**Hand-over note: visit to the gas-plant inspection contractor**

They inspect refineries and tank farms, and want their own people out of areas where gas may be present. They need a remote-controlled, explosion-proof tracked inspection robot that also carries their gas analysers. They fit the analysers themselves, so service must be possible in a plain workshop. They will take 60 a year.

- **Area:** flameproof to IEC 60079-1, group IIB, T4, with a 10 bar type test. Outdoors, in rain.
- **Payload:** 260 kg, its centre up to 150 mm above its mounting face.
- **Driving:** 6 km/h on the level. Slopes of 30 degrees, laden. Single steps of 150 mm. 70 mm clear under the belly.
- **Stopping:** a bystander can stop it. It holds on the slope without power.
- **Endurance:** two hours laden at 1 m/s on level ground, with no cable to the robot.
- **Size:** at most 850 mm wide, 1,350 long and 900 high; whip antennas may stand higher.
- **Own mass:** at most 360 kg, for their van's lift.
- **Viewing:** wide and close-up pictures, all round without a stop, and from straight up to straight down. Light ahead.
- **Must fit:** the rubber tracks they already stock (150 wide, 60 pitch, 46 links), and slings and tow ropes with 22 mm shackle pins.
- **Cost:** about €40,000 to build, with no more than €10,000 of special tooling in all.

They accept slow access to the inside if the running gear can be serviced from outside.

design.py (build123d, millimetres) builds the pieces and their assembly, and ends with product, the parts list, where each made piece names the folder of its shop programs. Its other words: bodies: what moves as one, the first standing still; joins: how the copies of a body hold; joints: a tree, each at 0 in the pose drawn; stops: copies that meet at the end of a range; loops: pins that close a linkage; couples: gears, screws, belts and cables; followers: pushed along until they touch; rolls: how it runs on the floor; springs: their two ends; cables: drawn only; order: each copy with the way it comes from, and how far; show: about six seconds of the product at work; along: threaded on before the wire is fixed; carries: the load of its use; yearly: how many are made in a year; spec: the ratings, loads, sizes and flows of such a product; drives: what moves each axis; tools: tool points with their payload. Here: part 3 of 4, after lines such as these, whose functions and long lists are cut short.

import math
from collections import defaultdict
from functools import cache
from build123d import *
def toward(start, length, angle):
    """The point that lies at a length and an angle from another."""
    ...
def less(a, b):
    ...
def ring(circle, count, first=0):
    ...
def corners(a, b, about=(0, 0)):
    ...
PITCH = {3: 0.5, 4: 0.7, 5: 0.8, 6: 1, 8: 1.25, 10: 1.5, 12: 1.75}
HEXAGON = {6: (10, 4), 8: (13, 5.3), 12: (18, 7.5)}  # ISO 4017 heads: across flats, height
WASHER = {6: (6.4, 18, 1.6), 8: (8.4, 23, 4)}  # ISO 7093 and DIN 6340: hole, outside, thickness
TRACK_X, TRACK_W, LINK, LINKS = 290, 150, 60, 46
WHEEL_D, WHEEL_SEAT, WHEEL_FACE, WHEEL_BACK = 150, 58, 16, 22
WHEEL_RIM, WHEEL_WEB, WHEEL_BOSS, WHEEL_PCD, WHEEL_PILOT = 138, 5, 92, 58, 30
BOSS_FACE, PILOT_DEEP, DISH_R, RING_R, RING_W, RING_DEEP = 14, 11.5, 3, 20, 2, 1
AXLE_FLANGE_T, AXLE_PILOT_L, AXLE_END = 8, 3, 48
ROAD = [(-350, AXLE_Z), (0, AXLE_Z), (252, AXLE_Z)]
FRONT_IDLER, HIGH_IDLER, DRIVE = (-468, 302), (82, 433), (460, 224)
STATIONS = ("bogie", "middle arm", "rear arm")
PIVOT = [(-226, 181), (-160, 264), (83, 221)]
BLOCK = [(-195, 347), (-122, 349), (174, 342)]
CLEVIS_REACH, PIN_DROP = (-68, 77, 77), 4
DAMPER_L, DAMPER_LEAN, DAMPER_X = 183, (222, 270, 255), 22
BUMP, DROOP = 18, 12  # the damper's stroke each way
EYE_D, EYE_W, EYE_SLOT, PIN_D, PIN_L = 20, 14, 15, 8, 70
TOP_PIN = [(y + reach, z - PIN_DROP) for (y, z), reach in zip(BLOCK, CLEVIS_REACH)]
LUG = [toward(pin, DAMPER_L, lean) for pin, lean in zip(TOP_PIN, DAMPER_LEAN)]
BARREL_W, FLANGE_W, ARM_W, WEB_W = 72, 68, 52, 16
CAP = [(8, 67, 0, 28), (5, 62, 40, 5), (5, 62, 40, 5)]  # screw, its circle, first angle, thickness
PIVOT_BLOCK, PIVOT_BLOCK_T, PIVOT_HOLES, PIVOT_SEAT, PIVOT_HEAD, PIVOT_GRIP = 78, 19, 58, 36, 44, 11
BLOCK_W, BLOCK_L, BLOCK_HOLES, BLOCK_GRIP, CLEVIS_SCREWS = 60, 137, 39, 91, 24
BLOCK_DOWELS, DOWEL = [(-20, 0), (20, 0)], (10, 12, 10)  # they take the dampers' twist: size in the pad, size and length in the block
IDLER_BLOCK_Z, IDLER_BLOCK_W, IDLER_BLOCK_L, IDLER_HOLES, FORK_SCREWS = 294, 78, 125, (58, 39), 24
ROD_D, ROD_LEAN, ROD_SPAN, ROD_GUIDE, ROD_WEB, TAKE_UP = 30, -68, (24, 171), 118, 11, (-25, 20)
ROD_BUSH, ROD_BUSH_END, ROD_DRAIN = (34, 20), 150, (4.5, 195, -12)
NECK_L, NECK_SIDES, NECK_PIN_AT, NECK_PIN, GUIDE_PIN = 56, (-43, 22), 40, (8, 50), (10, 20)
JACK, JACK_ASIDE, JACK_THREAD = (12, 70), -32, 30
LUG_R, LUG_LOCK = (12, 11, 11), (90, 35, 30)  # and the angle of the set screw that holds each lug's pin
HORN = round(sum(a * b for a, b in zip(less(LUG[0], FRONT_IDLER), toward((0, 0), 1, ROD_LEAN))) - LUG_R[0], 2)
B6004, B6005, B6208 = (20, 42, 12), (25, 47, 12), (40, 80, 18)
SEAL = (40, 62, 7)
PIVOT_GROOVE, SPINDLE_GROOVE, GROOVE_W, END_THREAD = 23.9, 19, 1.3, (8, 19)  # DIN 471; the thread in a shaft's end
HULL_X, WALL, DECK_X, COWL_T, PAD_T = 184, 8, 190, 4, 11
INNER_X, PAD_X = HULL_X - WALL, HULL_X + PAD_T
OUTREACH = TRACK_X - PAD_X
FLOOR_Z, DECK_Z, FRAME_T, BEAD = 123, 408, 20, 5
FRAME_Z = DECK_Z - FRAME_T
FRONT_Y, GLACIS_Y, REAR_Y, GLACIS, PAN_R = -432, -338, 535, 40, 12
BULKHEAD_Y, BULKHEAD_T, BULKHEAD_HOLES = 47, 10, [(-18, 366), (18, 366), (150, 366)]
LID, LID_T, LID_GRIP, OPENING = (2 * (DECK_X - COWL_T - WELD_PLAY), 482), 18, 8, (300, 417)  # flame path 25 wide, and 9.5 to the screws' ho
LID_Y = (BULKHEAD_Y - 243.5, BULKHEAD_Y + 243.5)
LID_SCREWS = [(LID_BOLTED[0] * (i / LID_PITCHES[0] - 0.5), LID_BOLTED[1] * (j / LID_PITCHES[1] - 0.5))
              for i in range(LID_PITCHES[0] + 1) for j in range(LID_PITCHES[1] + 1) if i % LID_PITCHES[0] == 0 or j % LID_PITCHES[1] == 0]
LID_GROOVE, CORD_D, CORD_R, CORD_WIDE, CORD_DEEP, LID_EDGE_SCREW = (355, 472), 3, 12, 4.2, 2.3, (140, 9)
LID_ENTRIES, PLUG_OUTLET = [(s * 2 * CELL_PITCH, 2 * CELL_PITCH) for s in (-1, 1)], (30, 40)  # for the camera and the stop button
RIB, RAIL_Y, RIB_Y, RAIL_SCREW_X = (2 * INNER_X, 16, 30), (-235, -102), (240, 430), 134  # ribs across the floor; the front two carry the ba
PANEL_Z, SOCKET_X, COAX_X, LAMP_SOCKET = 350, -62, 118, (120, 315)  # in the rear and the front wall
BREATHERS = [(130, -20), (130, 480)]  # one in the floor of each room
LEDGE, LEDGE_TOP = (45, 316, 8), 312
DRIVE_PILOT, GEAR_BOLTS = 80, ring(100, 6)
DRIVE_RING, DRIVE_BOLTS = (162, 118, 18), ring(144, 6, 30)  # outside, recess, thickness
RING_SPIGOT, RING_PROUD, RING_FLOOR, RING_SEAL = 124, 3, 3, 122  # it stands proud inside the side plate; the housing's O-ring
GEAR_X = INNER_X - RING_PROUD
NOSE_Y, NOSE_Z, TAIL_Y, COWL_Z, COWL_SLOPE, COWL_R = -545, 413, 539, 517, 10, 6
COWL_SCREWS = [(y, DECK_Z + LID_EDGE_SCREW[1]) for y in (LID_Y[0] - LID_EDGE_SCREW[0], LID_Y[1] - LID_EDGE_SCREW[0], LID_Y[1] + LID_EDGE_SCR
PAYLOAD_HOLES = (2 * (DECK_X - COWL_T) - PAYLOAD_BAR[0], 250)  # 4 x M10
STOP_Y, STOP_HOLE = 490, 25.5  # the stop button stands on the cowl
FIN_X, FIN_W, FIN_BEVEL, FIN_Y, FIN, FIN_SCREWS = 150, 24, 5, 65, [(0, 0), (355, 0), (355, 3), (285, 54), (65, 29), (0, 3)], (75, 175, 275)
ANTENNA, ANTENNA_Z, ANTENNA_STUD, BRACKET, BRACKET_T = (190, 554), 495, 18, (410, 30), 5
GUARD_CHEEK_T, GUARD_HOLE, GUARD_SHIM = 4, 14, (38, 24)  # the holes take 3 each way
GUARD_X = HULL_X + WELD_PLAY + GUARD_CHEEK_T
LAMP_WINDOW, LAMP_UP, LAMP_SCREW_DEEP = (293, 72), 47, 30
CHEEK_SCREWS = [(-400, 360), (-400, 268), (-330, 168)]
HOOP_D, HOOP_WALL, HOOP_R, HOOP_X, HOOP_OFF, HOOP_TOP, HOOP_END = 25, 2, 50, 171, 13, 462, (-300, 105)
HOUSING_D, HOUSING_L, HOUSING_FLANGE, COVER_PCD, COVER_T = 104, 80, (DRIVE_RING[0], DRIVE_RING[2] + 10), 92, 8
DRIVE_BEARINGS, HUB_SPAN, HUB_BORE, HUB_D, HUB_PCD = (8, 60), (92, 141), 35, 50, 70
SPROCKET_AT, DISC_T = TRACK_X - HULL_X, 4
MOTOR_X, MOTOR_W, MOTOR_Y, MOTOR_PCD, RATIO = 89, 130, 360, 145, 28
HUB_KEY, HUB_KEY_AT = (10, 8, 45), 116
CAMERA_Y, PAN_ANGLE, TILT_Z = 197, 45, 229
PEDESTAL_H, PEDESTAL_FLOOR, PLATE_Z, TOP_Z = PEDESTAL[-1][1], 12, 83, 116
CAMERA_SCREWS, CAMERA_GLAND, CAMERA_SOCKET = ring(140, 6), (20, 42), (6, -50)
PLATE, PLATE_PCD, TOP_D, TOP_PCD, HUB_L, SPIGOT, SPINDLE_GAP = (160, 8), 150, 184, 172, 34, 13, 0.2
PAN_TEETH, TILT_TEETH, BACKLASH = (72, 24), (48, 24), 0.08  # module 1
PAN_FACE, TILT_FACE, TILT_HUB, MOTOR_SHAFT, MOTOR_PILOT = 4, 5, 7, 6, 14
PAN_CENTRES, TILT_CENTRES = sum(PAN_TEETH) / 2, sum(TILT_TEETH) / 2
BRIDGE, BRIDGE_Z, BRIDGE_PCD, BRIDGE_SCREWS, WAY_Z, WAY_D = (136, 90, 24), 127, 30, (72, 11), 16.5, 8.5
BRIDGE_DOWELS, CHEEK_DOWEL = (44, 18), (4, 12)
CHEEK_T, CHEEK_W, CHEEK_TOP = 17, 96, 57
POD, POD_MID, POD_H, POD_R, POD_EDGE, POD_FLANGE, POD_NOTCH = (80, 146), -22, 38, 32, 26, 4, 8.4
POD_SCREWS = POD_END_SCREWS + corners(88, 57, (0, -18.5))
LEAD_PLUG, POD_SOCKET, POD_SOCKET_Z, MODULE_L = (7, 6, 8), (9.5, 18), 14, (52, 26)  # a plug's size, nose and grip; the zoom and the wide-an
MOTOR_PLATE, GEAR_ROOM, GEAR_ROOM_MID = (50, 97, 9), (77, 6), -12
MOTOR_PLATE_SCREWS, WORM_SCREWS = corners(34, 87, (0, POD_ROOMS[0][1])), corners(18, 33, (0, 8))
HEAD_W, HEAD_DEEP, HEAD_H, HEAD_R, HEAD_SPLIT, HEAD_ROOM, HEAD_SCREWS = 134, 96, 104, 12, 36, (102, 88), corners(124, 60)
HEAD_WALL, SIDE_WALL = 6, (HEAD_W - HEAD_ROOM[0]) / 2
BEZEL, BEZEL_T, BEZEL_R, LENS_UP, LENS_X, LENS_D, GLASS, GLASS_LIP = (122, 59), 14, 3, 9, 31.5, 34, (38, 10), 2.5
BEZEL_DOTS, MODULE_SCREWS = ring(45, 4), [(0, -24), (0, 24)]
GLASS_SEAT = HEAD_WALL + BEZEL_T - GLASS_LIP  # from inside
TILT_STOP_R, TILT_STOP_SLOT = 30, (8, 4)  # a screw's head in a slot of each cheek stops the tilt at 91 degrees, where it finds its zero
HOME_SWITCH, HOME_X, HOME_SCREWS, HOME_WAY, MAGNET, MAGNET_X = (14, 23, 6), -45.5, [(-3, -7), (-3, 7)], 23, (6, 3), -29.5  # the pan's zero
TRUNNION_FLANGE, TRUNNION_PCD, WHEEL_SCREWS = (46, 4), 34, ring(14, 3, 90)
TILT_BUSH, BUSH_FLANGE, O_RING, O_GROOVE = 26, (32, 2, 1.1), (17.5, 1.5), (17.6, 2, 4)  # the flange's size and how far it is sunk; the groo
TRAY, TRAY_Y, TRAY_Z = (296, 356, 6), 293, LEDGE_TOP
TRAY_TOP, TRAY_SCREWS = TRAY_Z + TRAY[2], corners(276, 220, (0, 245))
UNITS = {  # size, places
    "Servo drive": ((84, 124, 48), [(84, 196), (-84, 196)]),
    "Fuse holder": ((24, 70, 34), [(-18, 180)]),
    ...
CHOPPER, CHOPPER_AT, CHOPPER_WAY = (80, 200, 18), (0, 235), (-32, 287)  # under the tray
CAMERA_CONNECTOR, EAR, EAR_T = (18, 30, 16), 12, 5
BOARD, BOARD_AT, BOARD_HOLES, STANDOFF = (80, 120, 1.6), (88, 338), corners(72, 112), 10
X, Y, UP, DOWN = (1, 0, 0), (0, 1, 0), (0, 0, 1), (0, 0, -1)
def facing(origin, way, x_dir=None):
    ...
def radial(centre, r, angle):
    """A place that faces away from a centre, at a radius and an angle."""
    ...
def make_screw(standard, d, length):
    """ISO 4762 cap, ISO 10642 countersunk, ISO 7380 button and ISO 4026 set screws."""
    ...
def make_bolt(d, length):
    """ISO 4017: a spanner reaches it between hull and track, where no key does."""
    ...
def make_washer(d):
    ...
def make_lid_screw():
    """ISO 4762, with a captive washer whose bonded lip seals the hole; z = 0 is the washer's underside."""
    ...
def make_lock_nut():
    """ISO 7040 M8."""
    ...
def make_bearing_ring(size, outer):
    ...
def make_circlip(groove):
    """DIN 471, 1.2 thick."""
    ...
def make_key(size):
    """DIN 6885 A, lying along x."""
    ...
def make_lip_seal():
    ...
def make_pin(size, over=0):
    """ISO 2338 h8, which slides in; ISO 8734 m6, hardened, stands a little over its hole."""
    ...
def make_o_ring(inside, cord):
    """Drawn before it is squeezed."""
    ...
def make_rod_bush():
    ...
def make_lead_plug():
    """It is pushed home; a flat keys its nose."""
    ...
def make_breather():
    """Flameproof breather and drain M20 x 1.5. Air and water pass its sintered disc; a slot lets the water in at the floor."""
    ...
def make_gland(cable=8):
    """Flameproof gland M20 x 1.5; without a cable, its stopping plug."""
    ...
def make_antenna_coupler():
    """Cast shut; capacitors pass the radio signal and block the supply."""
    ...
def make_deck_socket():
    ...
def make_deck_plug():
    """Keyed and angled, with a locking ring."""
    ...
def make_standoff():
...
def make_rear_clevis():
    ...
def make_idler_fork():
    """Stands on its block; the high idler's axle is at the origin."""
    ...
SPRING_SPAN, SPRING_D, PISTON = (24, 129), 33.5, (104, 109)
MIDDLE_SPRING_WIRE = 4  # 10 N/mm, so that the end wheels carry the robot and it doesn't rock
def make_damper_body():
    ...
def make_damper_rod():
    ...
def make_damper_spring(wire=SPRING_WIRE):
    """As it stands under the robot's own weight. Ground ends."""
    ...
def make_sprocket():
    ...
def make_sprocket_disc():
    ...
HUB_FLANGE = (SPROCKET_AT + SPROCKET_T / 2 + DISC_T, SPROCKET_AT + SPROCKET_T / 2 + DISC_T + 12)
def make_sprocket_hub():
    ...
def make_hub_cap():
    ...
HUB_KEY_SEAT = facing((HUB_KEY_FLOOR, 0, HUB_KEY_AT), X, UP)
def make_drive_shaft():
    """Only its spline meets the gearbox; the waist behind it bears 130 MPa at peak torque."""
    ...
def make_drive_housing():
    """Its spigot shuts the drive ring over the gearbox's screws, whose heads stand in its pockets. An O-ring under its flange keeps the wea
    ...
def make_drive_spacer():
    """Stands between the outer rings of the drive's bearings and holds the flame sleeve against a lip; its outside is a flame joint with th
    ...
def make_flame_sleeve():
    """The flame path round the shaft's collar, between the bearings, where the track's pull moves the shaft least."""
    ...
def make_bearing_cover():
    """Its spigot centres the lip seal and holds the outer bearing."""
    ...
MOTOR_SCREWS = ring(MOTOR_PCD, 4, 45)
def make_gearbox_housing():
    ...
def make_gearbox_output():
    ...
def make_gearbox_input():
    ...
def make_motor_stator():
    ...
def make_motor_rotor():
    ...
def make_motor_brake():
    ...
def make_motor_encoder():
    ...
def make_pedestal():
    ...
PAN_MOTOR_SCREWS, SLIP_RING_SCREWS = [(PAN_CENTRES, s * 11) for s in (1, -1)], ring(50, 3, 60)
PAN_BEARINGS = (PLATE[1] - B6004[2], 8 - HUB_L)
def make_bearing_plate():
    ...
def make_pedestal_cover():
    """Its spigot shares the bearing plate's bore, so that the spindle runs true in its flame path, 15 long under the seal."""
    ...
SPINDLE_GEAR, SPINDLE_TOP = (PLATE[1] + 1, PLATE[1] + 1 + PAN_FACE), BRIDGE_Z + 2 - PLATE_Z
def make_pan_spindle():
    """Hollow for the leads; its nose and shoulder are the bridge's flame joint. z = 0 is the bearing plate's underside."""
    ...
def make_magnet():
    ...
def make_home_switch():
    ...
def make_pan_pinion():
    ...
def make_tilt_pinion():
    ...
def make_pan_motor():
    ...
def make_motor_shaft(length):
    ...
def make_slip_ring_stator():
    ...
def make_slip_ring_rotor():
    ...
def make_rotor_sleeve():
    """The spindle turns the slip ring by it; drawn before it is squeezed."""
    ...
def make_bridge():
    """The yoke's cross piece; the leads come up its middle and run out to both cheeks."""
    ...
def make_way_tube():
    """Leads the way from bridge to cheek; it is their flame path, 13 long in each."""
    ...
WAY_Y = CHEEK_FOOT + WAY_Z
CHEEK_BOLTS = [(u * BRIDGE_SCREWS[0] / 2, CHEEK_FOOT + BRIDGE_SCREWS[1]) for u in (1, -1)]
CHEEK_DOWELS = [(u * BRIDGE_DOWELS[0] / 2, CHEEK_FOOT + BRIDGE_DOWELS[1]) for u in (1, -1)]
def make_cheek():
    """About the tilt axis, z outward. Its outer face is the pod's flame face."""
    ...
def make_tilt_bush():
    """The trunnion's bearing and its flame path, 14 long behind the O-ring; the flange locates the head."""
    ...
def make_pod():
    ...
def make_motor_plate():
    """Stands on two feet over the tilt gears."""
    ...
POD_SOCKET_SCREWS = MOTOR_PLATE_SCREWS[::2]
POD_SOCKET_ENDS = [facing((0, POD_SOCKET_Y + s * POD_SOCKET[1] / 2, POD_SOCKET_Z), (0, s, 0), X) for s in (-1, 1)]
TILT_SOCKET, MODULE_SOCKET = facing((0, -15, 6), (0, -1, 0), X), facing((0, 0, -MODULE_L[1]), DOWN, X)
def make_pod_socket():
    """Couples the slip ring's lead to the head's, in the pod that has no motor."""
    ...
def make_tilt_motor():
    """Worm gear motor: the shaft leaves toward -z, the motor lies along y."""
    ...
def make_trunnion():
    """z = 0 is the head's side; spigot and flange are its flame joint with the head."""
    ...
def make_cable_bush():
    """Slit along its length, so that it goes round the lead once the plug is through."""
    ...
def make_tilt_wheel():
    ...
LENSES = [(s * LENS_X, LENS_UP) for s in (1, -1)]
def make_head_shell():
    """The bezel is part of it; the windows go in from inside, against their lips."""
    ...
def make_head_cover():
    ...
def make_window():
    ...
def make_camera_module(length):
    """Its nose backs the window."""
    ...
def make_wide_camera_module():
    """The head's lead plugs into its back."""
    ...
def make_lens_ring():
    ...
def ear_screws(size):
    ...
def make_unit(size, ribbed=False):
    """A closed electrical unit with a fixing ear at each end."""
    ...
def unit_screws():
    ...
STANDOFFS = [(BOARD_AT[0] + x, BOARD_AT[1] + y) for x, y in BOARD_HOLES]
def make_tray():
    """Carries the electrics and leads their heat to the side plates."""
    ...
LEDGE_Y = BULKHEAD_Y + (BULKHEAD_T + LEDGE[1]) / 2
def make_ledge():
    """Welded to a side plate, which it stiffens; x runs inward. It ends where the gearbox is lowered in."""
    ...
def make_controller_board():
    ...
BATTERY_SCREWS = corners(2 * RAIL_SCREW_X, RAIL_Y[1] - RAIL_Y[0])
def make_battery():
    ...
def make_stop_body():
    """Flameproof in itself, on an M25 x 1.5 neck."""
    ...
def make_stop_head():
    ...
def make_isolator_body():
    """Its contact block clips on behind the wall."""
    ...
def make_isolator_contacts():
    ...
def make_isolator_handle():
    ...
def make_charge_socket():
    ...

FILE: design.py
# ---------------------------------------------------------------- where each copy goes, and in which order

PLACES, BODIES, JOINS, JOINTS, STOPS, LOOPS, COUPLES, FOLLOWERS, SPRINGS, DRIVES = defaultdict(list), defaultdict(list), [], [], [], [], [], [], [], []
SIDES, PADS = {1: "left", -1: "right"}, {1: ("Front pad", "Rear pad"), -1: ("Right front pad", "Right rear pad")}
SCREW_NAMES = {"ISO4762": "Cap screw", "ISO10642": "Countersunk screw", "ISO7380": "Button screw", "ISO4026": "Set screw", "ISO4017": "Hexagon bolt"}
SCREWS, FLIP, HOME = {}, Rot(180, 0, 0), Location()


def point(place, *xyz):
    return [round(v, 4) for v in (place * Pos(*xyz)).position]


def way(place, *xyz):
    return [round(a - b, 6) for a, b in zip((place * Pos(*xyz)).position, place.position)]


def across(x, centre=(0, 0), turn=0):
    """For a piece drawn in the side view, alike left and right."""
    return facing((x, *centre), X, Y) * Rot(0, 0, turn)


def outward(s, x, centre, turn=0):
    """For a piece whose z points away from the hull on side s."""
    return facing((s * x, *centre), (s, 0, 0), Y) * Rot(0, 0, s * turn)


def copy(piece, place, body="hull"):
    PLACES[piece].append(place)
    BODIES[body].append(name := f"{piece}-{len(PLACES[piece])}")
    return name


def put(names, direction=None, travel=0, **more):
    return {"put": names, **({"from": list(direction), "travel": travel} if direction else {}), **more}


def fit(piece, places, body="hull", travel=0):
    """Copies that come in against their own z; with a negative travel, along it."""
    places = places if isinstance(places, list) else [places]
    return put([copy(piece, place, body) for place in places], travel and way(places[0], 0, 0, math.copysign(1, travel)), abs(travel))


def screws(d, length, face, points, body="hull", standard="ISO4762"):
    SCREWS[piece := f"{SCREW_NAMES[standard]} M{d}x{length}"] = (standard, d, length)
    return fit(piece, [face * Pos(*p) for p in points], body, length + 5)


def sunk_screws(d, length, face, points, body="hull"):
    return screws(d, length, face, points, body, "ISO10642")


def washed_bolts(d, length, face, points):
    """Hexagon bolts, each on a large washer."""
    return [fit(f"Washer M{d}", [face * Pos(*p) for p in points], "hull", 5), screws(d, length, face * Pos(0, 0, WASHER[d][2]), points, "hull", "ISO4017")]


def lead_plug(socket_place, host, body):
    step = fit("Lead plug", socket_place, body, LEAD_PLUG[1] + 2)
    join("press", host, first(step))
    return step


def bearing(name, place, fixed_in, shaft, travel):
    """Both rings of a ball bearing, the outer on one body and the inner on the other."""
    step = fit(f"{name} outer", place, fixed_in, travel)
    step["put"].append(copy(f"{name} inner", place, shaft))
    return step


def group(name, inner_steps, direction=None, travel=0, **more):
    return [{"group": name, "steps": inner_steps}, put([f"@{name}"], direction, travel, **more)]


def first(step):
    return step["put"][0]


def join(kind, a, *others):
    JOINS.extend([a, b, kind] for b in others)


def hinge(name, on, place, **more):
    JOINTS.append({"name": name, "type": "hinge", "on": on, "moves": name, "at": point(place, 0, 0, 0), "axis": way(place, 0, 0, 1), **more})


def mirrored(points):
    """Points of a face, as seen from its other side."""
    return [(x, -y) for x, y in points]


def wheel_pair(s, name, centre, carrier, turn):
    """Steps that build a wheel into its carrier: bearings, axle, hub and both halves."""
    out, inside = outward(s, TRACK_X, centre, turn), outward(s, TRACK_X, centre, turn) * FLIP
    seat = Pos(0, 0, ARM_W / 2 - B6004[2])
    order = [bearing("Wheel bearing", inside * seat, carrier, name, 20), fit("Axle spacer", out, name, 50), bearing("Wheel bearing", out * seat, carrier, name, 20),
             fit("Axle", out, name, 90), fit("Wheel hub", inside, name, 30), screws(8, 30, inside * Pos(0, 0, WHEEL_SEAT + AXLE_PILOT_L), [(0, 0)], name)]
    for side in (inside, out):
        order += [fit("Wheel", side * Pos(0, 0, WHEEL_SEAT), name, 40), sunk_screws(6, 20, side * Pos(0, 0, WHEEL_SEAT + BOSS_FACE), ring(WHEEL_PCD, 6), name)]
    hinge(name, carrier, across(s * TRACK_X, centre))
    WHEELS[s].append((name, first(order[-2])))
    return order


def swing(k, length):
    """The angle by which an arm has turned when its dampers are so long."""
    arm, mount = less(LUG[k], PIVOT[k]), less(TOP_PIN[k], PIVOT[k])
    a, b = math.hypot(*arm), math.hypot(*mount)
    opened = [math.degrees(math.acos((a * a + b * b - c * c) / (2 * a * b))) for c in (length, DAMPER_L)]
    return round(math.copysign(1, mount[0] * arm[1] - mount[1] * arm[0]) * (opened[0] - opened[1]), 2)


def tensioner(s, bogie, carrier):
    head, bolt = f"{SIDES[s]} take-up", f"{SIDES[s]} tension bolt"
    profile = across(s * TRACK_X, PIVOT[0])
    axis, jack = (profile * facing((*on_rod(0, aside), 0), [-v for v in ROD_WAY], ROD_SIDE) for aside in (0, JACK_ASIDE))
    bushes = [fit("Rod bush", axis * Pos(0, 0, along), bogie, -70) for along in (ROD_BUSH_END - ROD_BUSH[1], HORN)]
    parts = [fit("Idler head", across(s * TRACK_X, FRONT_IDLER, ROD_LEAN), head), fit("Tension rod", axis, head, 40), fit("Tension bolt", jack * Pos(0, 0, HORN - HEXAGON[JACK[0]][1]), bolt, 50),
             fit("Neck pin", outward(s, TRACK_X - NECK_PIN[1] / 2, toward(FRONT_IDLER, NECK_PIN_AT, ROD_LEAN)), head, 55)]
    guides = [fit("Guide pin", outward(s, TRACK_X, toward(FRONT_IDLER, ROD_GUIDE, ROD_LEAN)) * face * Pos(0, 0, ARM_W / 2 - GUIDE_PIN[1]), bogie, 25) for face in (HOME, FLIP)]
    join("press", first(parts[0]), first(parts[1]), first(parts[3]))
    join("press", carrier, *map(first, bushes + guides))
    # Run back, the take-up lets the track on; run out, it takes up 23 of stretch
    JOINTS.append({"name": head, "type": "slide", "on": bogie, "moves": head, "at": point(axis, 0, 0, ROD_GUIDE), "axis": way(axis, 0, 0, -1), "range": list(TAKE_UP)})
    hinge(bolt, head, jack * Pos(0, 0, NECK_L - JACK_THREAD / 2), type="screw", pitch=PITCH[JACK[0]], range=[round(360 * v / PITCH[JACK[0]]) for v in TAKE_UP])
    FOLLOWERS.append({"joint": head, "between": [first(parts[2]), carrier], "toward": -1})  # the track pulls the bolt's head onto the bogie
    STOPS.extend({"joint": head, "at": end, "between": [first(parts[1]), first(guides[0])]} for end in TAKE_UP)
    return bushes + group(head, parts + wheel_pair(s, f"{SIDES[s]} front idler", FRONT_IDLER, head, 45), way(axis, 0, 0, -1), 90) + guides


def damper_pin(s, centre, angle, body):
    """A pin that slides in, and the set screw that holds it."""
    return [fit("Damper pin", outward(s, TRACK_X - PIN_L / 2, centre), body, 75), screws(4, 6, across(s * TRACK_X) * radial(centre, PIN_D / 2 + 6, angle), [(0, 0)], body, "ISO4026")]

def suspension(s, k):
    """One arm with its wheels and dampers. It goes on drooped, and swings up into its clevis."""
    arm = f"{SIDES[s]} {STATIONS[k]}"
    body, rod = f"{arm} dampers", f"{arm} damper rods"
    pivot = outward(s, TRACK_X, PIVOT[k])
    seat = Pos(0, 0, BARREL_W / 2 - 1 - B6005[2])
    parts = [fit(STATIONS[k].capitalize(), across(s * TRACK_X, PIVOT[k]), arm), bearing("Pivot bearing", pivot * FLIP * seat, arm, "hull", 20),
             fit("Pivot spacer", pivot, "hull", 70), bearing("Pivot bearing", pivot * seat, arm, "hull", 20)]
    parts += wheel_pair(s, f"{SIDES[s]} wheel {k + 1}", ROAD[k], arm, 30 * (k == 0)) + (tensioner(s, arm, first(parts[0])) if k == 0 else [])
    along = (0, *toward((0, 0), -1, DAMPER_LEAN[k]))
    for x in (DAMPER_X, -DAMPER_X):
        eye = facing((s * (TRACK_X + x), *LUG[k]), along, X)
        unit = [copy("Damper body", eye, body), copy("Damper rod", eye, rod), copy("Middle damper spring" if k == 1 else "Damper spring", eye * Pos(0, 0, SPRING_SPAN[0]), body)]
        parts.append(put(unit, along, 40))
        SPRINGS.append({"copy": unit[2], "from": [rod, point(eye, 0, 0, SPRING_SPAN[0])], "to": [body, point(eye, 0, 0, SPRING_SPAN[1])]})
    parts += damper_pin(s, LUG[k], LUG_LOCK[k], arm)
    ends = [swing(k, DAMPER_L - BUMP), swing(k, DAMPER_L + DROOP)]
    hinge(arm, "hull", across(s * TRACK_X, PIVOT[k]), range=sorted(ends), holds_by="load")
    hinge(body, "hull", across(s * TRACK_X, TOP_PIN[k]))  # both dampers of a pair move as one
    JOINTS.append({"name": rod, "type": "slide", "on": body, "moves": rod, "at": point(eye, 0, 0, PISTON[0]), "axis": list(along), "range": [-DROOP, BUMP]})
    LOOPS.append({"between": [rod, arm], "at": [s * TRACK_X, *LUG[k]], "axis": X})
    STOPS.extend({"joint": arm, "at": end, "between": unit[:2]} for end in ends)
    screw, circle, turn, thick = CAP[k]
    cap = outward(s, TRACK_X + BARREL_W / 2, PIVOT[k], turn)
    order = group(arm, parts, (s, 0, 0), 180, turn={"at": [0, *PIVOT[k]], "axis": X, "angle": math.copysign(14, ends[1])})
    order += [*damper_pin(s, TOP_PIN[k], 180 * (CLEVIS_REACH[k] < 0), "hull"), fit("Pivot circlip", pivot * Pos(0, 0, BARREL_W / 2 - 1), "hull", 10),
              fit("Bogie cap" if k == 0 else "Arm cap", cap, arm, 20), screws(screw, 45 if k == 0 else 16, cap * Pos(0, 0, thick), ring(circle, 6), arm)]
    return order


def side_frame(s):
    """What is screwed to a side's pads: pivots, damper blocks and the high idler."""
    order = []
    for k, name in enumerate(STATIONS):
        foot = outward(s, PAD_X, PIVOT[k])
        parts = [fit("Pivot block", foot), fit("Pivot shaft", foot, "hull", -150)]
        join("press", *map(first, parts))
        order += group(f"{SIDES[s]} {name} pivot", parts, (s, 0, 0), 40) + [screws(8, 20, foot * Pos(0, 0, PIVOT_GRIP), corners(PIVOT_HOLES, PIVOT_HOLES))]
        ahead = CLEVIS_REACH[k] < 0
        foot = outward(s, PAD_X, BLOCK[k], 180 * ahead)
        root = facing((s * TRACK_X, BLOCK[k][0] + math.copysign(BLOCK_W / 2, CLEVIS_REACH[k]), BLOCK[k][1]), (-1 if ahead else 1, 0, 0), (0, -1 if ahead else 1, 0))
        parts = [fit("Damper block", foot), put([copy("Front clevis" if ahead else "Rear clevis", root)], way(root, 1, 0, 0), 20),
                 screws(8, 60, foot * facing((14 - BLOCK_W / 2, 0, OUTREACH), (-1, 0, 0), UP), [(u * CLEVIS_SCREWS / 2, 0) for u in (1, -1)])]
        dowels = fit("Block dowel", [foot * Pos(*p) * FLIP for p in BLOCK_DOWELS], "hull", -15)
        join("press", f"{PADS[s][k == 2]}-1", *dowels["put"])
        order += [dowels, *group(f"{SIDES[s]} {name} block", parts, (s, 0, 0), 60), screws(8, 100, foot * Pos(0, 0, BLOCK_GRIP), corners(BLOCK_HOLES, BLOCK_HOLES))]
    foot = outward(s, PAD_X, (HIGH_IDLER[0], IDLER_BLOCK_Z), 180 * (s < 0))
    parts = [fit("Idler block", foot), put([copy("Idler fork", across(s * TRACK_X, HIGH_IDLER))], UP, 20),
             screws(8, 60, foot * facing((0, 14 - BLOCK_W / 2, OUTREACH), (0, -1, 0), X), [(u * FORK_SCREWS / 2, 0) for u in (1, -1)])]
    parts += wheel_pair(s, f"{SIDES[s]} high idler", HIGH_IDLER, "hull", 0)
    return order + group(f"{SIDES[s]} high idler", parts, (s, 0, 0), 60) + [screws(8, 100, foot * Pos(0, 0, BLOCK_GRIP), corners(*IDLER_HOLES))]


def sprocket_turn():
    """The sprocket's angle at which its teeth stand in the track's slots."""
    slot = max((place.position for place in track_places()), key=lambda p: p.X)
    return math.degrees(math.atan2(slot.Y - DRIVE[1], slot.X - DRIVE[0]))


def drive_train(s):
    """The steps that build a track's drive, those that put on its sprocket, and the sprocket's name."""
    track, rotor = f"{SIDES[s]} sprocket", f"{SIDES[s]} rotor"
    wall, fixed, shaft = outward(s, GEAR_X, DRIVE), outward(s, HULL_X, DRIVE), outward(s, HULL_X, DRIVE, sprocket_turn())
    motor = facing((s * MOTOR_X, MOTOR_Y, DRIVE[1]), (0, -1, 0), X)
    gearbox = [copy("Gearbox housing", wall), copy("Gearbox output", outward(s, GEAR_X, DRIVE, sprocket_turn()), track), copy("Gearbox input", motor, rotor)]
    unit = [copy("Motor stator", motor), copy("Motor rotor", motor, rotor), copy("Motor brake", motor), copy("Motor encoder", motor)]
    order = group(f"{SIDES[s]} gear motor", [put(gearbox), put(unit, (0, -1, 0), 60), screws(8, 30, motor * Pos(0, 0, 14), MOTOR_SCREWS)], path=[[-s * 28, 0, 0], [0, -26, 0], [0, 0, 280]])
    order.append(screws(8, 30, fixed * Pos(0, 0, RING_FLOOR), GEAR_BOLTS))
    parts = [fit("Drive housing", fixed), fit("Housing seal", fixed * Pos(0, 0, DRIVE_RING[2] + CORD_DEEP / 2), "hull", -30)]
    order += group(f"{SIDES[s]} drive housing", parts, (s, 0, 0), 30) + [screws(8, 20, fixed * Pos(0, 0, HOUSING_FLANGE[1]), DRIVE_BOLTS)]
    gland = [fit("Drive spacer", fixed), fit("Flame sleeve", fixed, "hull", -35)]
    join("press", *map(first, gland))
    parts = [fit("Drive shaft", shaft, track), bearing("Drive bearing", shaft * Pos(0, 0, DRIVE_BEARINGS[0]), "hull", track, -120), *group(f"{SIDES[s]} shaft gland", gland, (s, 0, 0), 120),
             bearing("Drive bearing", shaft * Pos(0, 0, DRIVE_BEARINGS[1]), "hull", track, 90)]
    join("press", first(parts[0]), parts[1]["put"][1], parts[-1]["put"][1])
    order += group(f"{SIDES[s]} drive shaft", parts, (s, 0, 0), 160)
    cover = fixed * Pos(0, 0, HOUSING_L)
    order += [fit("Bearing cover", cover, "hull", 80), screws(5, 16, cover * Pos(0, 0, COVER_T), ring(COVER_PCD, 4)), fit("Lip seal", cover * Pos(0, 0, COVER_T - SEAL[2]), "hull", 70)]
    join("press", first(order[-3]), first(order[-1]))
    order.append(fit("Hub key", shaft * HUB_KEY_SEAT, track, 10))
    parts = [fit("Sprocket hub", shaft, track), fit("Sprocket disc", shaft * Pos(0, 0, HUB_FLANGE[0] - DISC_T), track, -35), fit("Sprocket", shaft * Pos(0, 0, SPROCKET_AT), track, -30),
             screws(8, 25, shaft * Pos(0, 0, HUB_FLANGE[1]), ring(HUB_PCD, 8, 22.5), track)]
    outside = group(track, parts, (s, 0, 0), 100) + [fit("Hub cap", shaft * Pos(0, 0, HUB_SPAN[1]), track, 20), screws(8, 20, shaft * Pos(0, 0, HUB_SPAN[1] + 4), [(0, 0)], track, "ISO7380")]
    hinge(track, "hull", across(s * TRACK_X, DRIVE))
    hinge(rotor, "hull", motor)
    COUPLES.append({"follows": rotor, "drive": track, "ratio": s * RATIO, "between": [gearbox[2], gearbox[1]], "unit": True})
    # 30 degrees ask 140 N m a side empty, which the drive gives for good. Laden it climbs 17 degrees for good, and 30 (250 N m) for a minute. The brake holds 336
    DRIVES.append({"joint": track, "by": unit[:2], "rated": 160, "peak": 400, "speed": 640, "brake": True})
    return order, outside, first(parts[2])


def hull():
    """MAG fillet welds all round, inside and out, gas-tight; a template on the drive ring places the pads.
    Then it is stress-relieved and milled: the deck frame in one set-up, and each side's ring and pads in another."""
    order = [fit("Hull pan", HOME), fit("Battery rail", [Pos(0, y, FLOOR_Z + WALL) for y in RAIL_Y], "hull", 300), fit("Hull rib", [Pos(0, y, FLOOR_Z + WALL) for y in RIB_Y], "hull", 300),
             fit("Hull rib", facing((0, REAR_Y, DRIVE[1]), Y, X), "hull", 20), put([copy("Bulkhead", facing((0, BULKHEAD_Y, 0), (0, -1, 0), X))], UP, 280)]
    ribs = ["Battery rail-1", "Battery rail-2", "Hull rib-1", "Hull rib-2", "Hull rib-3", "Bulkhead-1"]
    join("weld", "Hull pan-1", *ribs, "Deck frame-1")
    for s in SIDES:
        parts = [fit("Side plate", across(s * (HULL_X - WALL / 2) - WALL / 2))]
        parts += [put([copy(name, across(s * HULL_X)) for name in PADS[s]], (s, 0, 0), 20), fit("Drive ring", outward(s, HULL_X, DRIVE), "hull", 20),
                  fit("Weld boss", [outward(s, HULL_X, p) for p in CHEEK_SCREWS], "hull", -20), put([copy("Ledge", Pos(s * INNER_X, LEDGE_Y, LEDGE_TOP - LEDGE[2] / 2) * Rot(0, 180 * (s > 0), 0))], (-s, 0, 0), 20)]
        order += group(f"{SIDES[s]} side", parts, (s, 0, 0), 60)
        join("weld", first(parts[0]), "Hull pan-1", "Deck frame-1", *ribs, *[name for step in parts[1:] for name in step["put"]])
    join("weld", "Deck frame-1", "Bulkhead-1")
    return order + [fit("Deck frame", Pos(0, 0, FRAME_Z), "hull", 50)]


def rear_wall(x):
    return facing((x, REAR_Y, PANEL_Z), Y, (-1, 0, 0))


def electrics():
    glands = [copy("Cable gland", facing((x, BULKHEAD_Y - BULKHEAD_T / 2, z), (0, -1, 0), UP)) for x, z in BULKHEAD_HOLES]
    order = [put(glands, path=[[0, -45, 0], [-30, 0, 0], [0, 0, 100]])]
    chopper = Pos(*CHOPPER_AT, TRAY_Z) * FLIP
    top = Pos(0, 0, TRAY_TOP)
    parts = [fit("Tray", Pos(0, 0, TRAY_Z))] + [fit(name, [top * Pos(*p) for p in places], "hull", 30) for name, (_, places) in UNITS.items()]
    parts += [screws(4, 10, top * Pos(0, 0, EAR_T), unit_screws()), fit("Standoff", [top * Pos(*p) for p in STANDOFFS], "hull", 15),
              fit("Controller board", top * Pos(*BOARD_AT, STANDOFF), "hull", 30), screws(3, 6, top * Pos(0, 0, STANDOFF + BOARD[2]), STANDOFFS)]
    parts += [fit("Brake chopper", chopper, "hull", 30), screws(4, 10, chopper * Pos(0, 0, EAR_T), ear_screws(CHOPPER))]
    order += group("tray", parts, UP, 120) + [screws(6, 16, top, TRAY_SCREWS)]
    order += [fit("Antenna coupler", [rear_wall(COAX_X), rear_wall(-COAX_X)], "hull", 20), put([copy("Deck socket", FRONT_ENTRY), copy("Deck plug", FRONT_ENTRY)], (0, -1, 0), 25),
              fit("Breather", [facing((*p, FLOOR_Z), DOWN) for p in BREATHERS], "hull", 15),
              fit("Charge socket", rear_wall(SOCKET_X), "hull", 35),
              put([copy("Isolator body", rear_wall(0)), copy("Isolator handle", rear_wall(0), "isolator")], Y, 25),
              put([copy("Isolator contacts", rear_wall(0))], path=[[0, -25, 0], [0, 0, 100]])]
    hinge("isolator", "hull", rear_wall(0), range=[0, 90], holds_by=["Isolator handle-1", "Isolator body-1"])
    battery = Pos(0, sum(RAIL_Y) / 2, FLOOR_Z + WALL + RIB[2])
    order += [fit("Battery", battery, "hull", 280), screws(8, 16, battery * Pos(0, 0, 4), BATTERY_SCREWS)]
    for y, name in zip(LID_Y, ("front", "rear")):
        lid = Pos(0, y, DECK_Z)
        entries = [lid * Pos(*p, LID_T) for p in LID_ENTRIES]
        parts = [fit("Lid", lid), fit("Lid seal", lid, "hull", -25)]
        parts += [fit("Stopping plug", entries, "hull", 20)] if name == "front" else [put([copy("Deck socket", entry), copy("Deck plug", entry)], UP, 25) for entry in entries]
        order += group(f"{name} lid", parts, UP, 40) + [fit("Lid screw", [lid * Pos(*p, LID_GRIP) for p in LID_SCREWS], "hull", 25)]
    return order


LAMP_AT = BROW * Pos(0, LAMP_UP)


def guard():
    """The lamp is wired on the bench. Its lead is plugged into the hull while the guard stands 200 off, and stays in a loop behind it."""
    hoop_top = hoop_line()[3]
    lamp = [put([copy("Lamp housing", LAMP_AT), copy("Lamp reflector", LAMP_AT * Pos(0, 0, -5)), copy("Lamp glass", LAMP_AT * Pos(0, 0, -1))]), fit("Cable gland", LAMP_AT * LAMP_ENTRY, "hull", 20)]
    parts = [fit("Guard plate", HOME), put([copy("Guard cheek", across(s * (GUARD_X - GUARD_CHEEK_T / 2))) for s in SIDES], Y, 40), put([copy("Hoop", HOME)], (0, -1, -0.3), 120),
             fit("Hoop stud", facing((0, hoop_top[1], HOOP_TOP - HOOP_D / 2), DOWN), "hull", 10), fit("Tube plug", [facing((s * HOOP_X, *HOOP_END), Y) for s in SIDES], "hull", 20),
             *group("lamp", lamp, way(LAMP_AT, 0, 0, -1), 220), put([copy("Guard shim", outward(s, HULL_X, LAMP_SCREW, -90)) for s in SIDES], DOWN, 23)]
    parts += [step for s in SIDES for step in washed_bolts(8, 25, outward(s, GUARD_X, LAMP_SCREW), [(0, 0)])]
    join("weld", "Guard plate-1", "Guard cheek-1", "Guard cheek-2", "Hoop-1")
    join("weld", "Hoop-1", "Hoop stud-1")
    join("glue", "Lamp housing-1", "Lamp glass-1")  # cemented flameproof joint
    join("press", "Hoop-1", "Tube plug-1", "Tube plug-2")
    order = group("guard", parts, (0, -1, 0), 200) + [put([copy("Guard shim", outward(s, HULL_X, p)) for s in SIDES], Y, travel) for p, travel in zip(CHEEK_SCREWS, (55, 55, 36))]
    return order + [step for s in SIDES for step in washed_bolts(8, 25, outward(s, GUARD_X, (0, 0)), [(y, s * z) for y, z in CHEEK_SCREWS])]


CAMERA = Pos(0, CAMERA_Y, COWL_Z)
YOKE = CAMERA * Rot(0, 0, PAN_ANGLE)
HEAD_AT = YOKE * facing((0, 0, TILT_Z), (0, -1, 0), X)


def cheek_place(s, x=BRIDGE[0] / 2):
    return YOKE * facing((s * x, 0, TILT_Z), (s, 0, 0), (0, s, 0))


def camera_head():
    """Its lead is threaded through the right trunnion and plugged in before the cover goes on."""
    wall = HEAD_AT * Pos(0, 0, HEAD_DEEP / 2 - HEAD_WALL)
    order = [fit("Head shell", HEAD_AT, "tilt"), fit("Window", [wall * Pos(*p, GLASS_SEAT - GLASS[1]) for p in LENSES], "tilt", -100)]
    join("glue", "Head shell-1", "Window-1", "Window-2")  # cemented over 10, against their lips
    for s in SIDES:
        order += [fit("Trunnion", cheek_place(s, HEAD_W / 2), "tilt", 20), sunk_screws(3, 10, cheek_place(s, HEAD_W / 2), ring(TRUNNION_PCD, 3, 90), "tilt"),
                  screws(4, 8, cheek_place(s, HEAD_W / 2), [(0, TILT_STOP_R)], "tilt"),
                  put([copy("Trunnion seal", cheek_place(s, HEAD_W / 2 + sum(O_GROOVE[1:]) / 2), "tilt")], in_place="opened")]
    for p, module, lens in zip(LENSES, ("Camera module", "Wide camera module"), ("Lens ring", "Wide lens ring")):
        order += [put([copy(module, wall * Pos(*p), "tilt"), copy(lens, wall * Pos(*p), "tilt")], way(wall, 0, 0, -1), 100),
                  screws(3, 10, wall * Pos(*p, -5) * FLIP, mirrored(MODULE_SCREWS), "tilt")]
    back = HEAD_AT * Pos(0, 0, -HEAD_SPLIT) * FLIP
    order += [lead_plug(wall * Pos(*LENSES[1]) * MODULE_SOCKET, "Wide camera module-1", "tilt"), fit("Cable bush", cheek_place(-1, HEAD_W / 2), "tilt", 45)]
    return order + [fit("Head cover", back, "tilt", 20), sunk_screws(4, 20, back * Pos(0, 0, HEAD_DEEP / 2 - HEAD_SPLIT), HEAD_SCREWS, "tilt")]


def pod_socket():
    face = cheek_place(-1) * Pos(0, 0, CHEEK_T)
    parts = [fit("Pod socket", face, "pan"), *[lead_plug(face * end, "Pod socket-1", "pan") for end in POD_SOCKET_ENDS]]
    return group("pod socket", parts, way(face, 0, 0, 1), 20) + [screws(3, 8, face * Pos(0, 0, 3), POD_SOCKET_SCREWS, "pan")]


def tilt_drive():
    face = cheek_place(1) * Pos(0, 0, CHEEK_T)
    motor = face * Pos(0, -TILT_CENTRES, MOTOR_PLATE[2])
    shaft = motor * Rot(0, 0, 90 + 180 / TILT_TEETH[1]) * FLIP
    wheel = face * Pos(0, 0, (GEAR_ROOM[1] - TILT_FACE) / 2)
    gear = shaft * Pos(0, 0, MOTOR_PLATE[2] - (GEAR_ROOM[1] + TILT_FACE) / 2)
    parts = [fit("Motor plate", face, "pan"), put([copy("Tilt motor", motor, "pan"), copy("Tilt motor shaft", shaft, "tilt pinion")], way(face, 0, 0, 1), 30),
             sunk_screws(3, 8, face * Pos(0, -TILT_CENTRES, GEAR_ROOM[1]) * FLIP, mirrored(WORM_SCREWS), "pan"), fit("Tilt pinion", gear, "tilt pinion", 20),
             screws(3, 5, gear * facing((7.5, 0, TILT_FACE + TILT_HUB / 2), X), [(0, 0)], "tilt pinion", "ISO4026"), lead_plug(motor * TILT_SOCKET, "Tilt motor-1", "pan")]
    hinge("tilt pinion", "pan", motor)
    COUPLES.append({"follows": "tilt pinion", "drive": "tilt", "ratio": -TILT_TEETH[0] / TILT_TEETH[1], "between": ["Tilt pinion-1", "Tilt wheel-1"]})
    DRIVES.append({"joint": "tilt", "by": ["Tilt motor-1", "Tilt motor shaft-1"], "rated": 1.9, "peak": 3.8, "speed": 29, "brake": True})
    return [fit("Tilt wheel", wheel, "tilt", 20), sunk_screws(3, 10, wheel * Pos(0, 0, TILT_FACE), WHEEL_SCREWS, "tilt"), *group("tilt drive", parts, way(face, 0, 0, 1), 30), screws(3, 16, face * Pos(0, 0, MOTOR_PLATE[2]), MOTOR_PLATE_SCREWS, "pan")]


def camera():
    """The slip ring's two leads go up the spindle with their plugs on, and are drawn out through bridge, tubes and cheeks as these go on."""
    plate, turning = CAMERA * Pos(0, 0, PLATE_Z), YOKE * Pos(0, 0, PLATE_Z)
    motor = plate * Pos(PAN_CENTRES, 0)
    shaft = motor * Rot(0, 0, 180 / PAN_TEETH[1])
    slip = plate * Pos(0, 0, -HUB_L)
    # The upper bearing is pressed onto the bare spindle by its inner ring, the lower into the bare plate by its outer; the two then slide together
    upper, lower = (bearing("Wheel bearing", plate * Pos(0, 0, z), "hull", "pan", -45) for z in PAN_BEARINGS)
    parts = [fit("Bearing plate", plate), lower,
             put([copy("Pan motor", motor), copy("Pan motor shaft", shaft, "pan pinion")], DOWN, 30), sunk_screws(3, 12, plate * Pos(0, 0, PLATE[1]), PAN_MOTOR_SCREWS),
             *group("pan spindle", [fit("Pan spindle", turning, "pan"), upper], UP, 60), fit("Spindle circlip", turning * Pos(0, 0, PAN_BEARINGS[1] - 1.2), "pan", -15),
             fit("Pan pinion", shaft * Pos(0, 0, SPINDLE_GEAR[0]), "pan pinion", 20), screws(3, 5, shaft * facing((7.5, 0, SPINDLE_GEAR[1] + 2.75), X), [(0, 0)], "pan pinion", "ISO4026"),
             fit("Rotor sleeve", slip, "pan", -20), put([copy("Slip ring stator", slip), copy("Slip ring rotor", slip, "pan")], DOWN, 20), screws(3, 8, slip * Pos(0, 0, -2.5) * FLIP, SLIP_RING_SCREWS)]
    switch = plate * Pos(HOME_X, 0, PLATE[1])
    parts += [fit("Magnet", turning * Pos(MAGNET_X, 0, SPINDLE_GEAR[1] - MAGNET[1]), "pan", 25), fit("Home switch", switch, "hull", 25), screws(3, 12, switch * Pos(0, 0, HOME_SWITCH[2]), HOME_SCREWS)]
    connector = plate * Pos(*CAMERA_SOCKET) * Rot(0, 0, 90) * FLIP
    parts += [fit("Camera connector", connector, "hull", 20), screws(4, 10, connector * Pos(0, 0, EAR_T), ear_screws(CAMERA_CONNECTOR))]
    join("glue", "Pan spindle-1", "Magnet-1")
    join("press", "Rotor sleeve-1", "Pan spindle-1", "Slip ring rotor-1")
    join("press", "Pan spindle-1", upper["put"][1])
    join("press", "Bearing plate-1", first(lower))
    top, bridge = CAMERA * Pos(0, 0, TOP_Z), YOKE * Pos(0, 0, BRIDGE_Z)
    order = [fit("Pedestal", CAMERA), fit("Cable gland", CAMERA * Pos(*CAMERA_GLAND) * FLIP, "hull", 20), *group("pan drive", parts, UP, 110), screws(4, 16, plate * Pos(0, 0, PLATE[1]), ring(PLATE_PCD, 4, 45)),
             fit("Pedestal cover", top, "hull", 30), sunk_screws(4, 16, CAMERA * Pos(0, 0, PEDESTAL_H), ring(TOP_PCD, 6)), fit("Lip seal", CAMERA * Pos(0, 0, PEDESTAL_H - SEAL[2]), "hull", 20)]
    join("press", "Pedestal cover-1", first(order[-1]))
    order += [fit("Bridge", bridge, "pan", 20), screws(5, 25, bridge * Pos(0, 0, BRIDGE[2] - 6), ring(BRIDGE_PCD, 4, 45), "pan")]
    for s in SIDES:
        cheek = cheek_place(s)
        dowels = fit("Cheek dowel", [cheek * Pos(*p, -CHEEK_DOWEL[1] / 2) for p in CHEEK_DOWELS], "pan", 15)
        parts = [fit("Cheek", cheek, "pan"), fit("Tilt bush", cheek, "pan", -25)]
        join("press", "Bridge-1", *dowels["put"])
        join("press", first(parts[0]), first(parts[1]))
        order += [dowels, fit("Way tube", cheek * Pos(0, WAY_Y), "pan", 20), *group(f"{SIDES[s]} cheek", parts, way(cheek, 0, 0, 1), 30)]
        order.append(screws(5, 25, cheek * Pos(0, 0, CHEEK_T - 6), CHEEK_BOLTS, "pan"))
        order += group("head", camera_head(), way(cheek, 0, 0, -1), 30) + tilt_drive() if s > 0 else pod_socket()
        order += [fit("Pod", cheek * Pos(0, 0, CHEEK_T), "pan", 40), screws(4, 12, cheek * Pos(0, 0, CHEEK_T + POD_FLANGE), POD_SCREWS, "pan", "ISO7380")]
    hinge("pan", "hull", turning)
    hinge("pan pinion", "hull", motor)
    hinge("tilt", "pan", cheek_place(1, 0), range=[-90, 90])
    COUPLES.append({"follows": "pan pinion", "drive": "pan", "ratio": -PAN_TEETH[0] / PAN_TEETH[1], "between": ["Pan pinion-1", "Pan spindle-1"]})
    DRIVES.append({"joint": "pan", "by": ["Pan motor-1", "Pan motor shaft-1"], "rated": 3.3, "peak": 6.6, "speed": 40})
    return order


def cowl():
    ceiling = Pos(0, 0, COWL_Z - COWL_T) * FLIP
    stop = Pos(0, STOP_Y, COWL_Z)
    whips = [Pos(s * ANTENNA[0], ANTENNA[1], ANTENNA_Z) for s in SIDES]
    parts = [fit("Cowl top", HOME), put([copy("Cowl side", across(s * (DECK_X - COWL_T / 2))) for s in SIDES], DOWN, 30), put([copy("Antenna bracket", Pos(0, TAIL_Y, ANTENNA_Z) * Rot(0, 180, 0))], Y, 20),
             fit("Payload bar", [PAYLOAD * Pos(s * PAYLOAD_HOLES[0] / 2, 0, -COWL_T) for s in SIDES], "hull", -30),
             put([copy("Deck rail", across(s * FIN_X, (FIN_Y, COWL_Z))) for s in SIDES], UP, 20), screws(6, 16, ceiling, [(s * FIN_X, -FIN_Y - y) for s in SIDES for y in FIN_SCREWS]),
             *group("camera", camera(), UP, 40), screws(6, 16, ceiling * Pos(0, -CAMERA_Y), CAMERA_SCREWS),
             put([copy("Stop button body", stop), copy("Stop button head", stop, "stop button")], UP, 50), fit("Stop button nut", ceiling * Pos(0, -STOP_Y), "hull", 45),
             fit("Antenna", whips, "hull", 20), fit("Antenna nut", [place * Pos(0, 0, -BRACKET_T) * FLIP for place in whips], "hull", 20)]
    join("weld", "Cowl top-1", "Cowl side-1", "Cowl side-2", "Antenna bracket-1", "Payload bar-1", "Payload bar-2")  # TIG, stitched
    JOINTS.append({"name": "stop button", "type": "slide", "on": "hull", "moves": "stop button", "at": point(stop, 0, 0, 10), "axis": list(DOWN), "range": [0, 5], "holds_by": ["Stop button head-1", "Stop button body-1"]})
    shims = [fit("Cowl shim", [outward(s, LID[0] / 2, p) for p in COWL_SCREWS], "hull", 10) for s in SIDES]
    JOINS.extend([f"Lid-{1 + (y > BULKHEAD_Y)}", shim, "glue"] for step in shims for (y, _), shim in zip(COWL_SCREWS, step["put"]))
    return shims + group("cowl", parts, UP, 120) + [step for s in SIDES for step in washed_bolts(6, 20, outward(s, DECK_X, (0, 0)), [(y, s * z) for y, z in COWL_SCREWS])]


WHEELS = defaultdict(list)
ORDER = hull()
TRAINS = {s: drive_train(s) for s in SIDES}
ORDER += [step for drive_steps, *_ in TRAINS.values() for step in drive_steps] + electrics() + guard() + cowl()
for side, (_, sprocket_steps, toothed) in TRAINS.items():
    ORDER += side_frame(side) + [step for station in range(3) for step in suspension(side, station)] + sprocket_steps
    ORDER.append(put([belt := copy("Track", across(side * TRACK_X))], in_place="wound"))
    COUPLES += [{"follows": name, "drive": f"{SIDES[side]} sprocket", "between": [wheel, toothed], "belt": belt} for name, wheel in WHEELS[side]]


def copies(piece, shape):
    return [place * shape for place in PLACES[piece]]


if __name__ == "__main__":
    assembly = Compound(children=[
        *copies("Hull pan", make_hull_pan()),  # Hull pan
        *copies("Battery rail", make_battery_rail()),  # Battery rail
        *copies("Side plate", make_side_plate()),  # Side plate
        *copies("Hull rib", make_hull_rib()),  # Hull rib
        *copies("Front pad", make_front_pad()),  # Front pad
        *copies("Rear pad", make_rear_pad()),  # Rear pad
        *copies("Right front pad", make_right_front_pad()),  # Right front pad
        *copies("Right rear pad", make_right_rear_pad()),  # Right rear pad
        *copies("Drive ring", make_drive_ring()),  # Drive ring
        *copies("Weld boss", make_weld_boss()),  # Weld boss
        *copies("Bulkhead", make_bulkhead()),  # Bulkhead
        *copies("Deck frame", make_deck_frame()),  # Deck frame
        *copies("Gearbox housing", make_gearbox_housing()),  # Gearbox housing
        *copies("Gearbox output", make_gearbox_output()),  # Gearbox output
        *copies("Gearbox input", make_gearbox_input()),  # Gearbox input
        *copies("Motor stator", make_motor_stator()),  # Motor stator
        *copies("Motor rotor", make_motor_rotor()),  # Motor rotor
        *copies("Motor brake", make_motor_brake()),  # Motor brake
        *copies("Motor encoder", make_motor_encoder()),  # Motor encoder
        *copies("Drive housing", make_drive_housing()),  # Drive housing
        *copies("Flame sleeve", make_flame_sleeve()),  # Flame sleeve
        *copies("Housing seal", make_o_ring(RING_SEAL, CORD_D)),  # Housing seal
        *copies("Drive shaft", make_drive_shaft()),  # Drive shaft
        *copies("Drive bearing outer", make_bearing_ring(B6208, True)),  # Drive bearing outer
        *copies("Drive bearing inner", make_bearing_ring(B6208, False)),  # Drive bearing inner
        *copies("Drive spacer", make_drive_spacer()),  # Drive spacer
        *copies("Bearing cover", make_bearing_cover()),  # Bearing cover
        *copies("Lip seal", make_lip_seal()),  # Lip seal
        *copies("Hub key", make_key(HUB_KEY)),  # Hub key
        *copies("Sprocket hub", make_sprocket_hub()),  # Sprocket hub
        *copies("Sprocket disc", make_sprocket_disc()),  # Sprocket disc
        *copies("Sprocket", make_sprocket()),  # Sprocket
        *copies("Hub cap", make_hub_cap()),  # Hub cap
        *copies("Ledge", make_ledge()),  # Ledge
        *copies("Tray", make_tray()),  # Tray
        *copies("Servo drive", make_unit(UNITS["Servo drive"][0], ribbed=True)),  # Servo drive
        *copies("Fuse holder", make_unit(UNITS["Fuse holder"][0])),  # Fuse holder

        *copies("Drive fuses", make_unit(UNITS["Drive fuses"][0])),  # Drive fuses
        *copies("Brake chopper", make_unit(CHOPPER, ribbed=True)),  # Brake chopper
        *copies("Branch fuses", make_unit(UNITS["Branch fuses"][0])),  # Branch fuses
        *copies("Return bar", make_unit(UNITS["Return bar"][0])),  # Return bar
        *copies("Contactor", make_unit(UNITS["Contactor"][0])),  # Contactor
        *copies("Converter", make_unit(UNITS["Converter"][0], ribbed=True)),  # Converter
        *copies("Brake supply", make_unit(UNITS["Brake supply"][0])),  # Brake supply
        *copies("Tilt sensor", make_unit(UNITS["Tilt sensor"][0])),  # Tilt sensor
        *copies("Radio", make_unit(UNITS["Radio"][0])),  # Radio
        *copies("Standoff", make_standoff()),  # Standoff
        *copies("Controller board", make_controller_board()),  # Controller board
        *copies("Cable gland", make_gland()),  # Cable gland
        *copies("Antenna coupler", make_antenna_coupler()),  # Antenna coupler
        *copies("Breather", make_breather()),  # Breather
        *copies("Deck socket", make_deck_socket()),  # Deck socket
        *copies("Deck plug", make_deck_plug()),  # Deck plug
        *copies("Charge socket", make_charge_socket()),  # Charge socket
        *copies("Stop button body", make_stop_body()),  # Stop button body
        *copies("Stop button head", make_stop_head()),  # Stop button head
        *copies("Stop button nut", make_nut(25, 30, 5)),  # Stop button nut
        *copies("Isolator body", make_isolator_body()),  # Isolator body
        *copies("Isolator handle", make_isolator_handle()),  # Isolator handle
        *copies("Isolator contacts", make_isolator_contacts()),  # Isolator contacts
        *copies("Battery", make_battery()),  # Battery
        *copies("Lid", make_lid()),  # Lid
        *copies("Lid seal", make_lid_seal()),  # Lid seal
        *copies("Lid screw", make_lid_screw()),  # Lid screw
        *copies("Stopping plug", make_gland(0)),  # Stopping plug
        *copies("Guard plate", make_guard_plate()),  # Guard plate
        *copies("Guard cheek", make_guard_cheek()),  # Guard cheek
        *copies("Guard shim", make_guard_shim()),  # Guard shim
        *copies("Hoop", make_hoop()),  # Hoop
        *copies("Hoop stud", make_hoop_stud()),  # Hoop stud
        *copies("Tube plug", make_tube_plug()),  # Tube plug
        *copies("Lamp housing", make_lamp_housing()),  # Lamp housing
        *copies("Lamp reflector", make_lamp_reflector()),  # Lamp reflector
        *copies("Lamp glass", make_lamp_glass()),  # Lamp glass
        *copies("Cowl top", make_cowl_top()),  # Cowl top
        *copies("Cowl side", make_cowl_side()),  # Cowl side
        *copies("Cowl shim", make_cowl_shim()),  # Cowl shim
        *copies("Antenna bracket", make_antenna_bracket()),  # Antenna bracket
        *copies("Deck rail", make_deck_rail()),  # Deck rail
        *copies("Payload bar", make_payload_bar()),  # Payload bar
        *copies("Bearing plate", make_bearing_plate()),  # Bearing plate
        *copies("Wheel bearing outer", make_bearing_ring(B6004, True)),  # Wheel bearing outer
        *copies("Wheel bearing inner", make_bearing_ring(B6004, False)),  # Wheel bearing inner
        *copies("Pan motor", make_pan_motor()),  # Pan motor
        *copies("Pan motor shaft", make_motor_shaft(18)),  # Pan motor shaft
        *copies("Pan spindle", make_pan_spindle()),  # Pan spindle
        *copies("Spindle circlip", make_circlip(SPINDLE_GROOVE)),  # Spindle circlip
        *copies("Pan pinion", make_pan_pinion()),  # Pan pinion
        *copies("Slip ring stator", make_slip_ring_stator()),  # Slip ring stator
        *copies("Slip ring rotor", make_slip_ring_rotor()),  # Slip ring rotor
        *copies("Magnet", make_magnet()),  # Magnet
        *copies("Home switch", make_home_switch()),  # Home switch
        *copies("Camera connector", make_unit(CAMERA_CONNECTOR)),  # Camera connector
        *copies("Rotor sleeve", make_rotor_sleeve()),  # Rotor sleeve
        *copies("Pedestal", make_pedestal()),  # Pedestal
        *copies("Pedestal cover", make_pedestal_cover()),  # Pedestal cover
        *copies("Bridge", make_bridge()),  # Bridge
        *copies("Cheek", make_cheek()),  # Cheek
        *copies("Tilt bush", make_tilt_bush()),  # Tilt bush
        *copies("Way tube", make_way_tube()),  # Way tube
        *copies("Cheek dowel", make_pin(CHEEK_DOWEL, 0.01)),  # Cheek dowel
        *copies("Window", make_window()),  # Window
        *copies("Head shell", make_head_shell()),  # Head shell
        *copies("Camera module", make_camera_module(MODULE_L[0])),  # Camera module
        *copies("Lens ring", make_lens_ring()),  # Lens ring
        *copies("Wide camera module", make_wide_camera_module()),  # Wide camera module
        *copies("Wide lens ring", make_lens_ring()),  # Wide lens ring
        *copies("Lead plug", make_lead_plug()),  # Lead plug
        *copies("Pod socket", make_pod_socket()),  # Pod socket
        *copies("Head cover", make_head_cover()),  # Head cover
        *copies("Trunnion", make_trunnion()),  # Trunnion
        *copies("Trunnion seal", make_o_ring(*O_RING)),  # Trunnion seal
        *copies("Cable bush", make_cable_bush()),  # Cable bush
        *copies("Motor plate", make_motor_plate()),  # Motor plate
        *copies("Tilt motor", make_tilt_motor()),  # Tilt motor
        *copies("Tilt motor shaft", make_motor_shaft(15.5)),  # Tilt motor shaft
        *copies("Tilt pinion", make_tilt_pinion()),  # Tilt pinion
        *copies("Tilt wheel", make_tilt_wheel()),  # Tilt wheel
        *copies("Pod", make_pod()),  # Pod
        *copies("Antenna", make_antenna()),  # Antenna
        *copies("Antenna nut", make_lock_nut()),  # Antenna nut
        *copies("Pivot block", make_pivot_block()),  # Pivot block
        *copies("Pivot shaft", make_pivot_shaft()),  # Pivot shaft
        *copies("Damper block", make_damper_block()),  # Damper block
        *copies("Front clevis", make_front_clevis()),  # Front clevis
        *copies("Block dowel", make_block_dowel()),  # Block dowel
        *copies("Rear clevis", make_rear_clevis()),  # Rear clevis
        *copies("Idler block", make_idler_block()),  # Idler block
        *copies("Idler fork", make_idler_fork()),  # Idler fork
        *copies("Axle spacer", make_axle_spacer()),  # Axle spacer
        *copies("Axle", make_axle()),  # Axle
        *copies("Wheel hub", make_wheel_hub()),  # Wheel hub
        *copies("Wheel", make_wheel()),  # Wheel
        *copies("Bogie", make_bogie()),  # Bogie
        *copies("Pivot bearing outer", make_bearing_ring(B6005, True)),  # Pivot bearing outer
        *copies("Pivot bearing inner", make_bearing_ring(B6005, False)),  # Pivot bearing inner
        *copies("Pivot spacer", make_pivot_spacer()),  # Pivot spacer
        *copies("Idler head", make_idler_head()),  # Idler head
        *copies("Tension rod", make_tension_rod()),  # Tension rod
        *copies("Rod bush", make_rod_bush()),  # Rod bush
        *copies("Tension bolt", make_bolt(*JACK)),  # Tension bolt
        *copies("Neck pin", make_pin(NECK_PIN, 0.015)),  # Neck pin
        *copies("Guide pin", make_pin(GUIDE_PIN, 0.015)),  # Guide pin
        *copies("Damper body", make_damper_body()),  # Damper body
        *copies("Damper rod", make_damper_rod()),  # Damper rod
        *copies("Damper spring", make_damper_spring()),  # Damper spring
        *copies("Damper pin", make_pin((PIN_D, PIN_L))),  # Damper pin
        *copies("Pivot circlip", make_circlip(PIVOT_GROOVE)),  # Pivot circlip
        *copies("Bogie cap", make_bogie_cap()),  # Bogie cap
        *copies("Middle arm", make_middle_arm()),  # Middle arm
        *copies("Arm cap", make_arm_cap()),  # Arm cap
        *copies("Rear arm", make_rear_arm()),  # Rear arm
        *copies("Middle damper spring", make_damper_spring(MIDDLE_SPRING_WIRE)),  # Middle damper spring
        *copies("Track", make_track()),  # Track
        *copies("Countersunk screw M3x8", make_screw("ISO10642", 3, 8)),  # Countersunk screw M3x8
        *copies("Countersunk screw M3x10", make_screw("ISO10642", 3, 10)),  # Countersunk screw M3x10
        *copies("Countersunk screw M3x12", make_screw("ISO10642", 3, 12)),  # Countersunk screw M3x12
        *copies("Countersunk screw M4x16", make_screw("ISO10642", 4, 16)),  # Countersunk screw M4x16
        *copies("Countersunk screw M4x20", make_screw("ISO10642", 4, 20)),  # Countersunk screw M4x20
        *copies("Countersunk screw M6x20", make_screw("ISO10642", 6, 20)),  # Countersunk screw M6x20
        *copies("Hexagon bolt M6x20", make_bolt(6, 20)),  # Hexagon bolt M6x20
        *copies("Hexagon bolt M8x25", make_bolt(8, 25)),  # Hexagon bolt M8x25
        *copies("Washer M6", make_washer(6)),  # Washer M6
        *copies("Washer M8", make_washer(8)),  # Washer M8
        *copies("Set screw M3x5", make_screw("ISO4026", 3, 5)),  # Set screw M3x5
        *copies("Set screw M4x6", make_screw("ISO4026", 4, 6)),  # Set screw M4x6
        *copies("Cap screw M3x6", make_screw("ISO4762", 3, 6)),  # Cap screw M3x6
        *copies("Cap screw M3x8", make_screw("ISO4762", 3, 8)),  # Cap screw M3x8
        *copies("Cap screw M3x10", make_screw("ISO4762", 3, 10)),  # Cap screw M3x10
        *copies("Cap screw M3x12", make_screw("ISO4762", 3, 12)),  # Cap screw M3x12
        *copies("Cap screw M3x16", make_screw("ISO4762", 3, 16)),  # Cap screw M3x16
        *copies("Cap screw M4x8", make_screw("ISO4762", 4, 8)),  # Cap screw M4x8
        *copies("Cap screw M4x10", make_screw("ISO4762", 4, 10)),  # Cap screw M4x10
        *copies("Cap screw M4x16", make_screw("ISO4762", 4, 16)),  # Cap screw M4x16
        *copies("Cap screw M5x16", make_screw("ISO4762", 5, 16)),  # Cap screw M5x16
        *copies("Cap screw M5x25", make_screw("ISO4762", 5, 25)),  # Cap screw M5x25
        *copies("Cap screw M6x16", make_screw("ISO4762", 6, 16)),  # Cap screw M6x16
        *copies("Cap screw M8x16", make_screw("ISO4762", 8, 16)),  # Cap screw M8x16
        *copies("Cap screw M8x20", make_screw("ISO4762", 8, 20)),  # Cap screw M8x20
        *copies("Cap screw M8x25", make_screw("ISO4762", 8, 25)),  # Cap screw M8x25
        *copies("Cap screw M8x30", make_screw("ISO4762", 8, 30)),  # Cap screw M8x30
        *copies("Cap screw M8x45", make_screw("ISO4762", 8, 45)),  # Cap screw M8x45
        *copies("Cap screw M8x60", make_screw("ISO4762", 8, 60)),  # Cap screw M8x60
        *copies("Cap screw M8x100", make_screw("ISO4762", 8, 100)),  # Cap screw M8x100
        *copies("Button screw M4x12", make_screw("ISO7380", 4, 12)),  # Button screw M4x12
        *copies("Button screw M8x20", make_screw("ISO7380", 8, 20)),  # Button screw M8x20
    ])


YELLOW, BLACK, WHITE = "#e2bc1c paint", "#34363b paint", "#e6e8ee paint"
ALU, STEEL, C45, ALLOY = "aluminium 6061-T6", "mild steel S235", "steel C45", "alloy steel 42CrMo4"  # the last is bought quenched and tempered
SILVER, ZINC = "aluminium", "zinc steel"
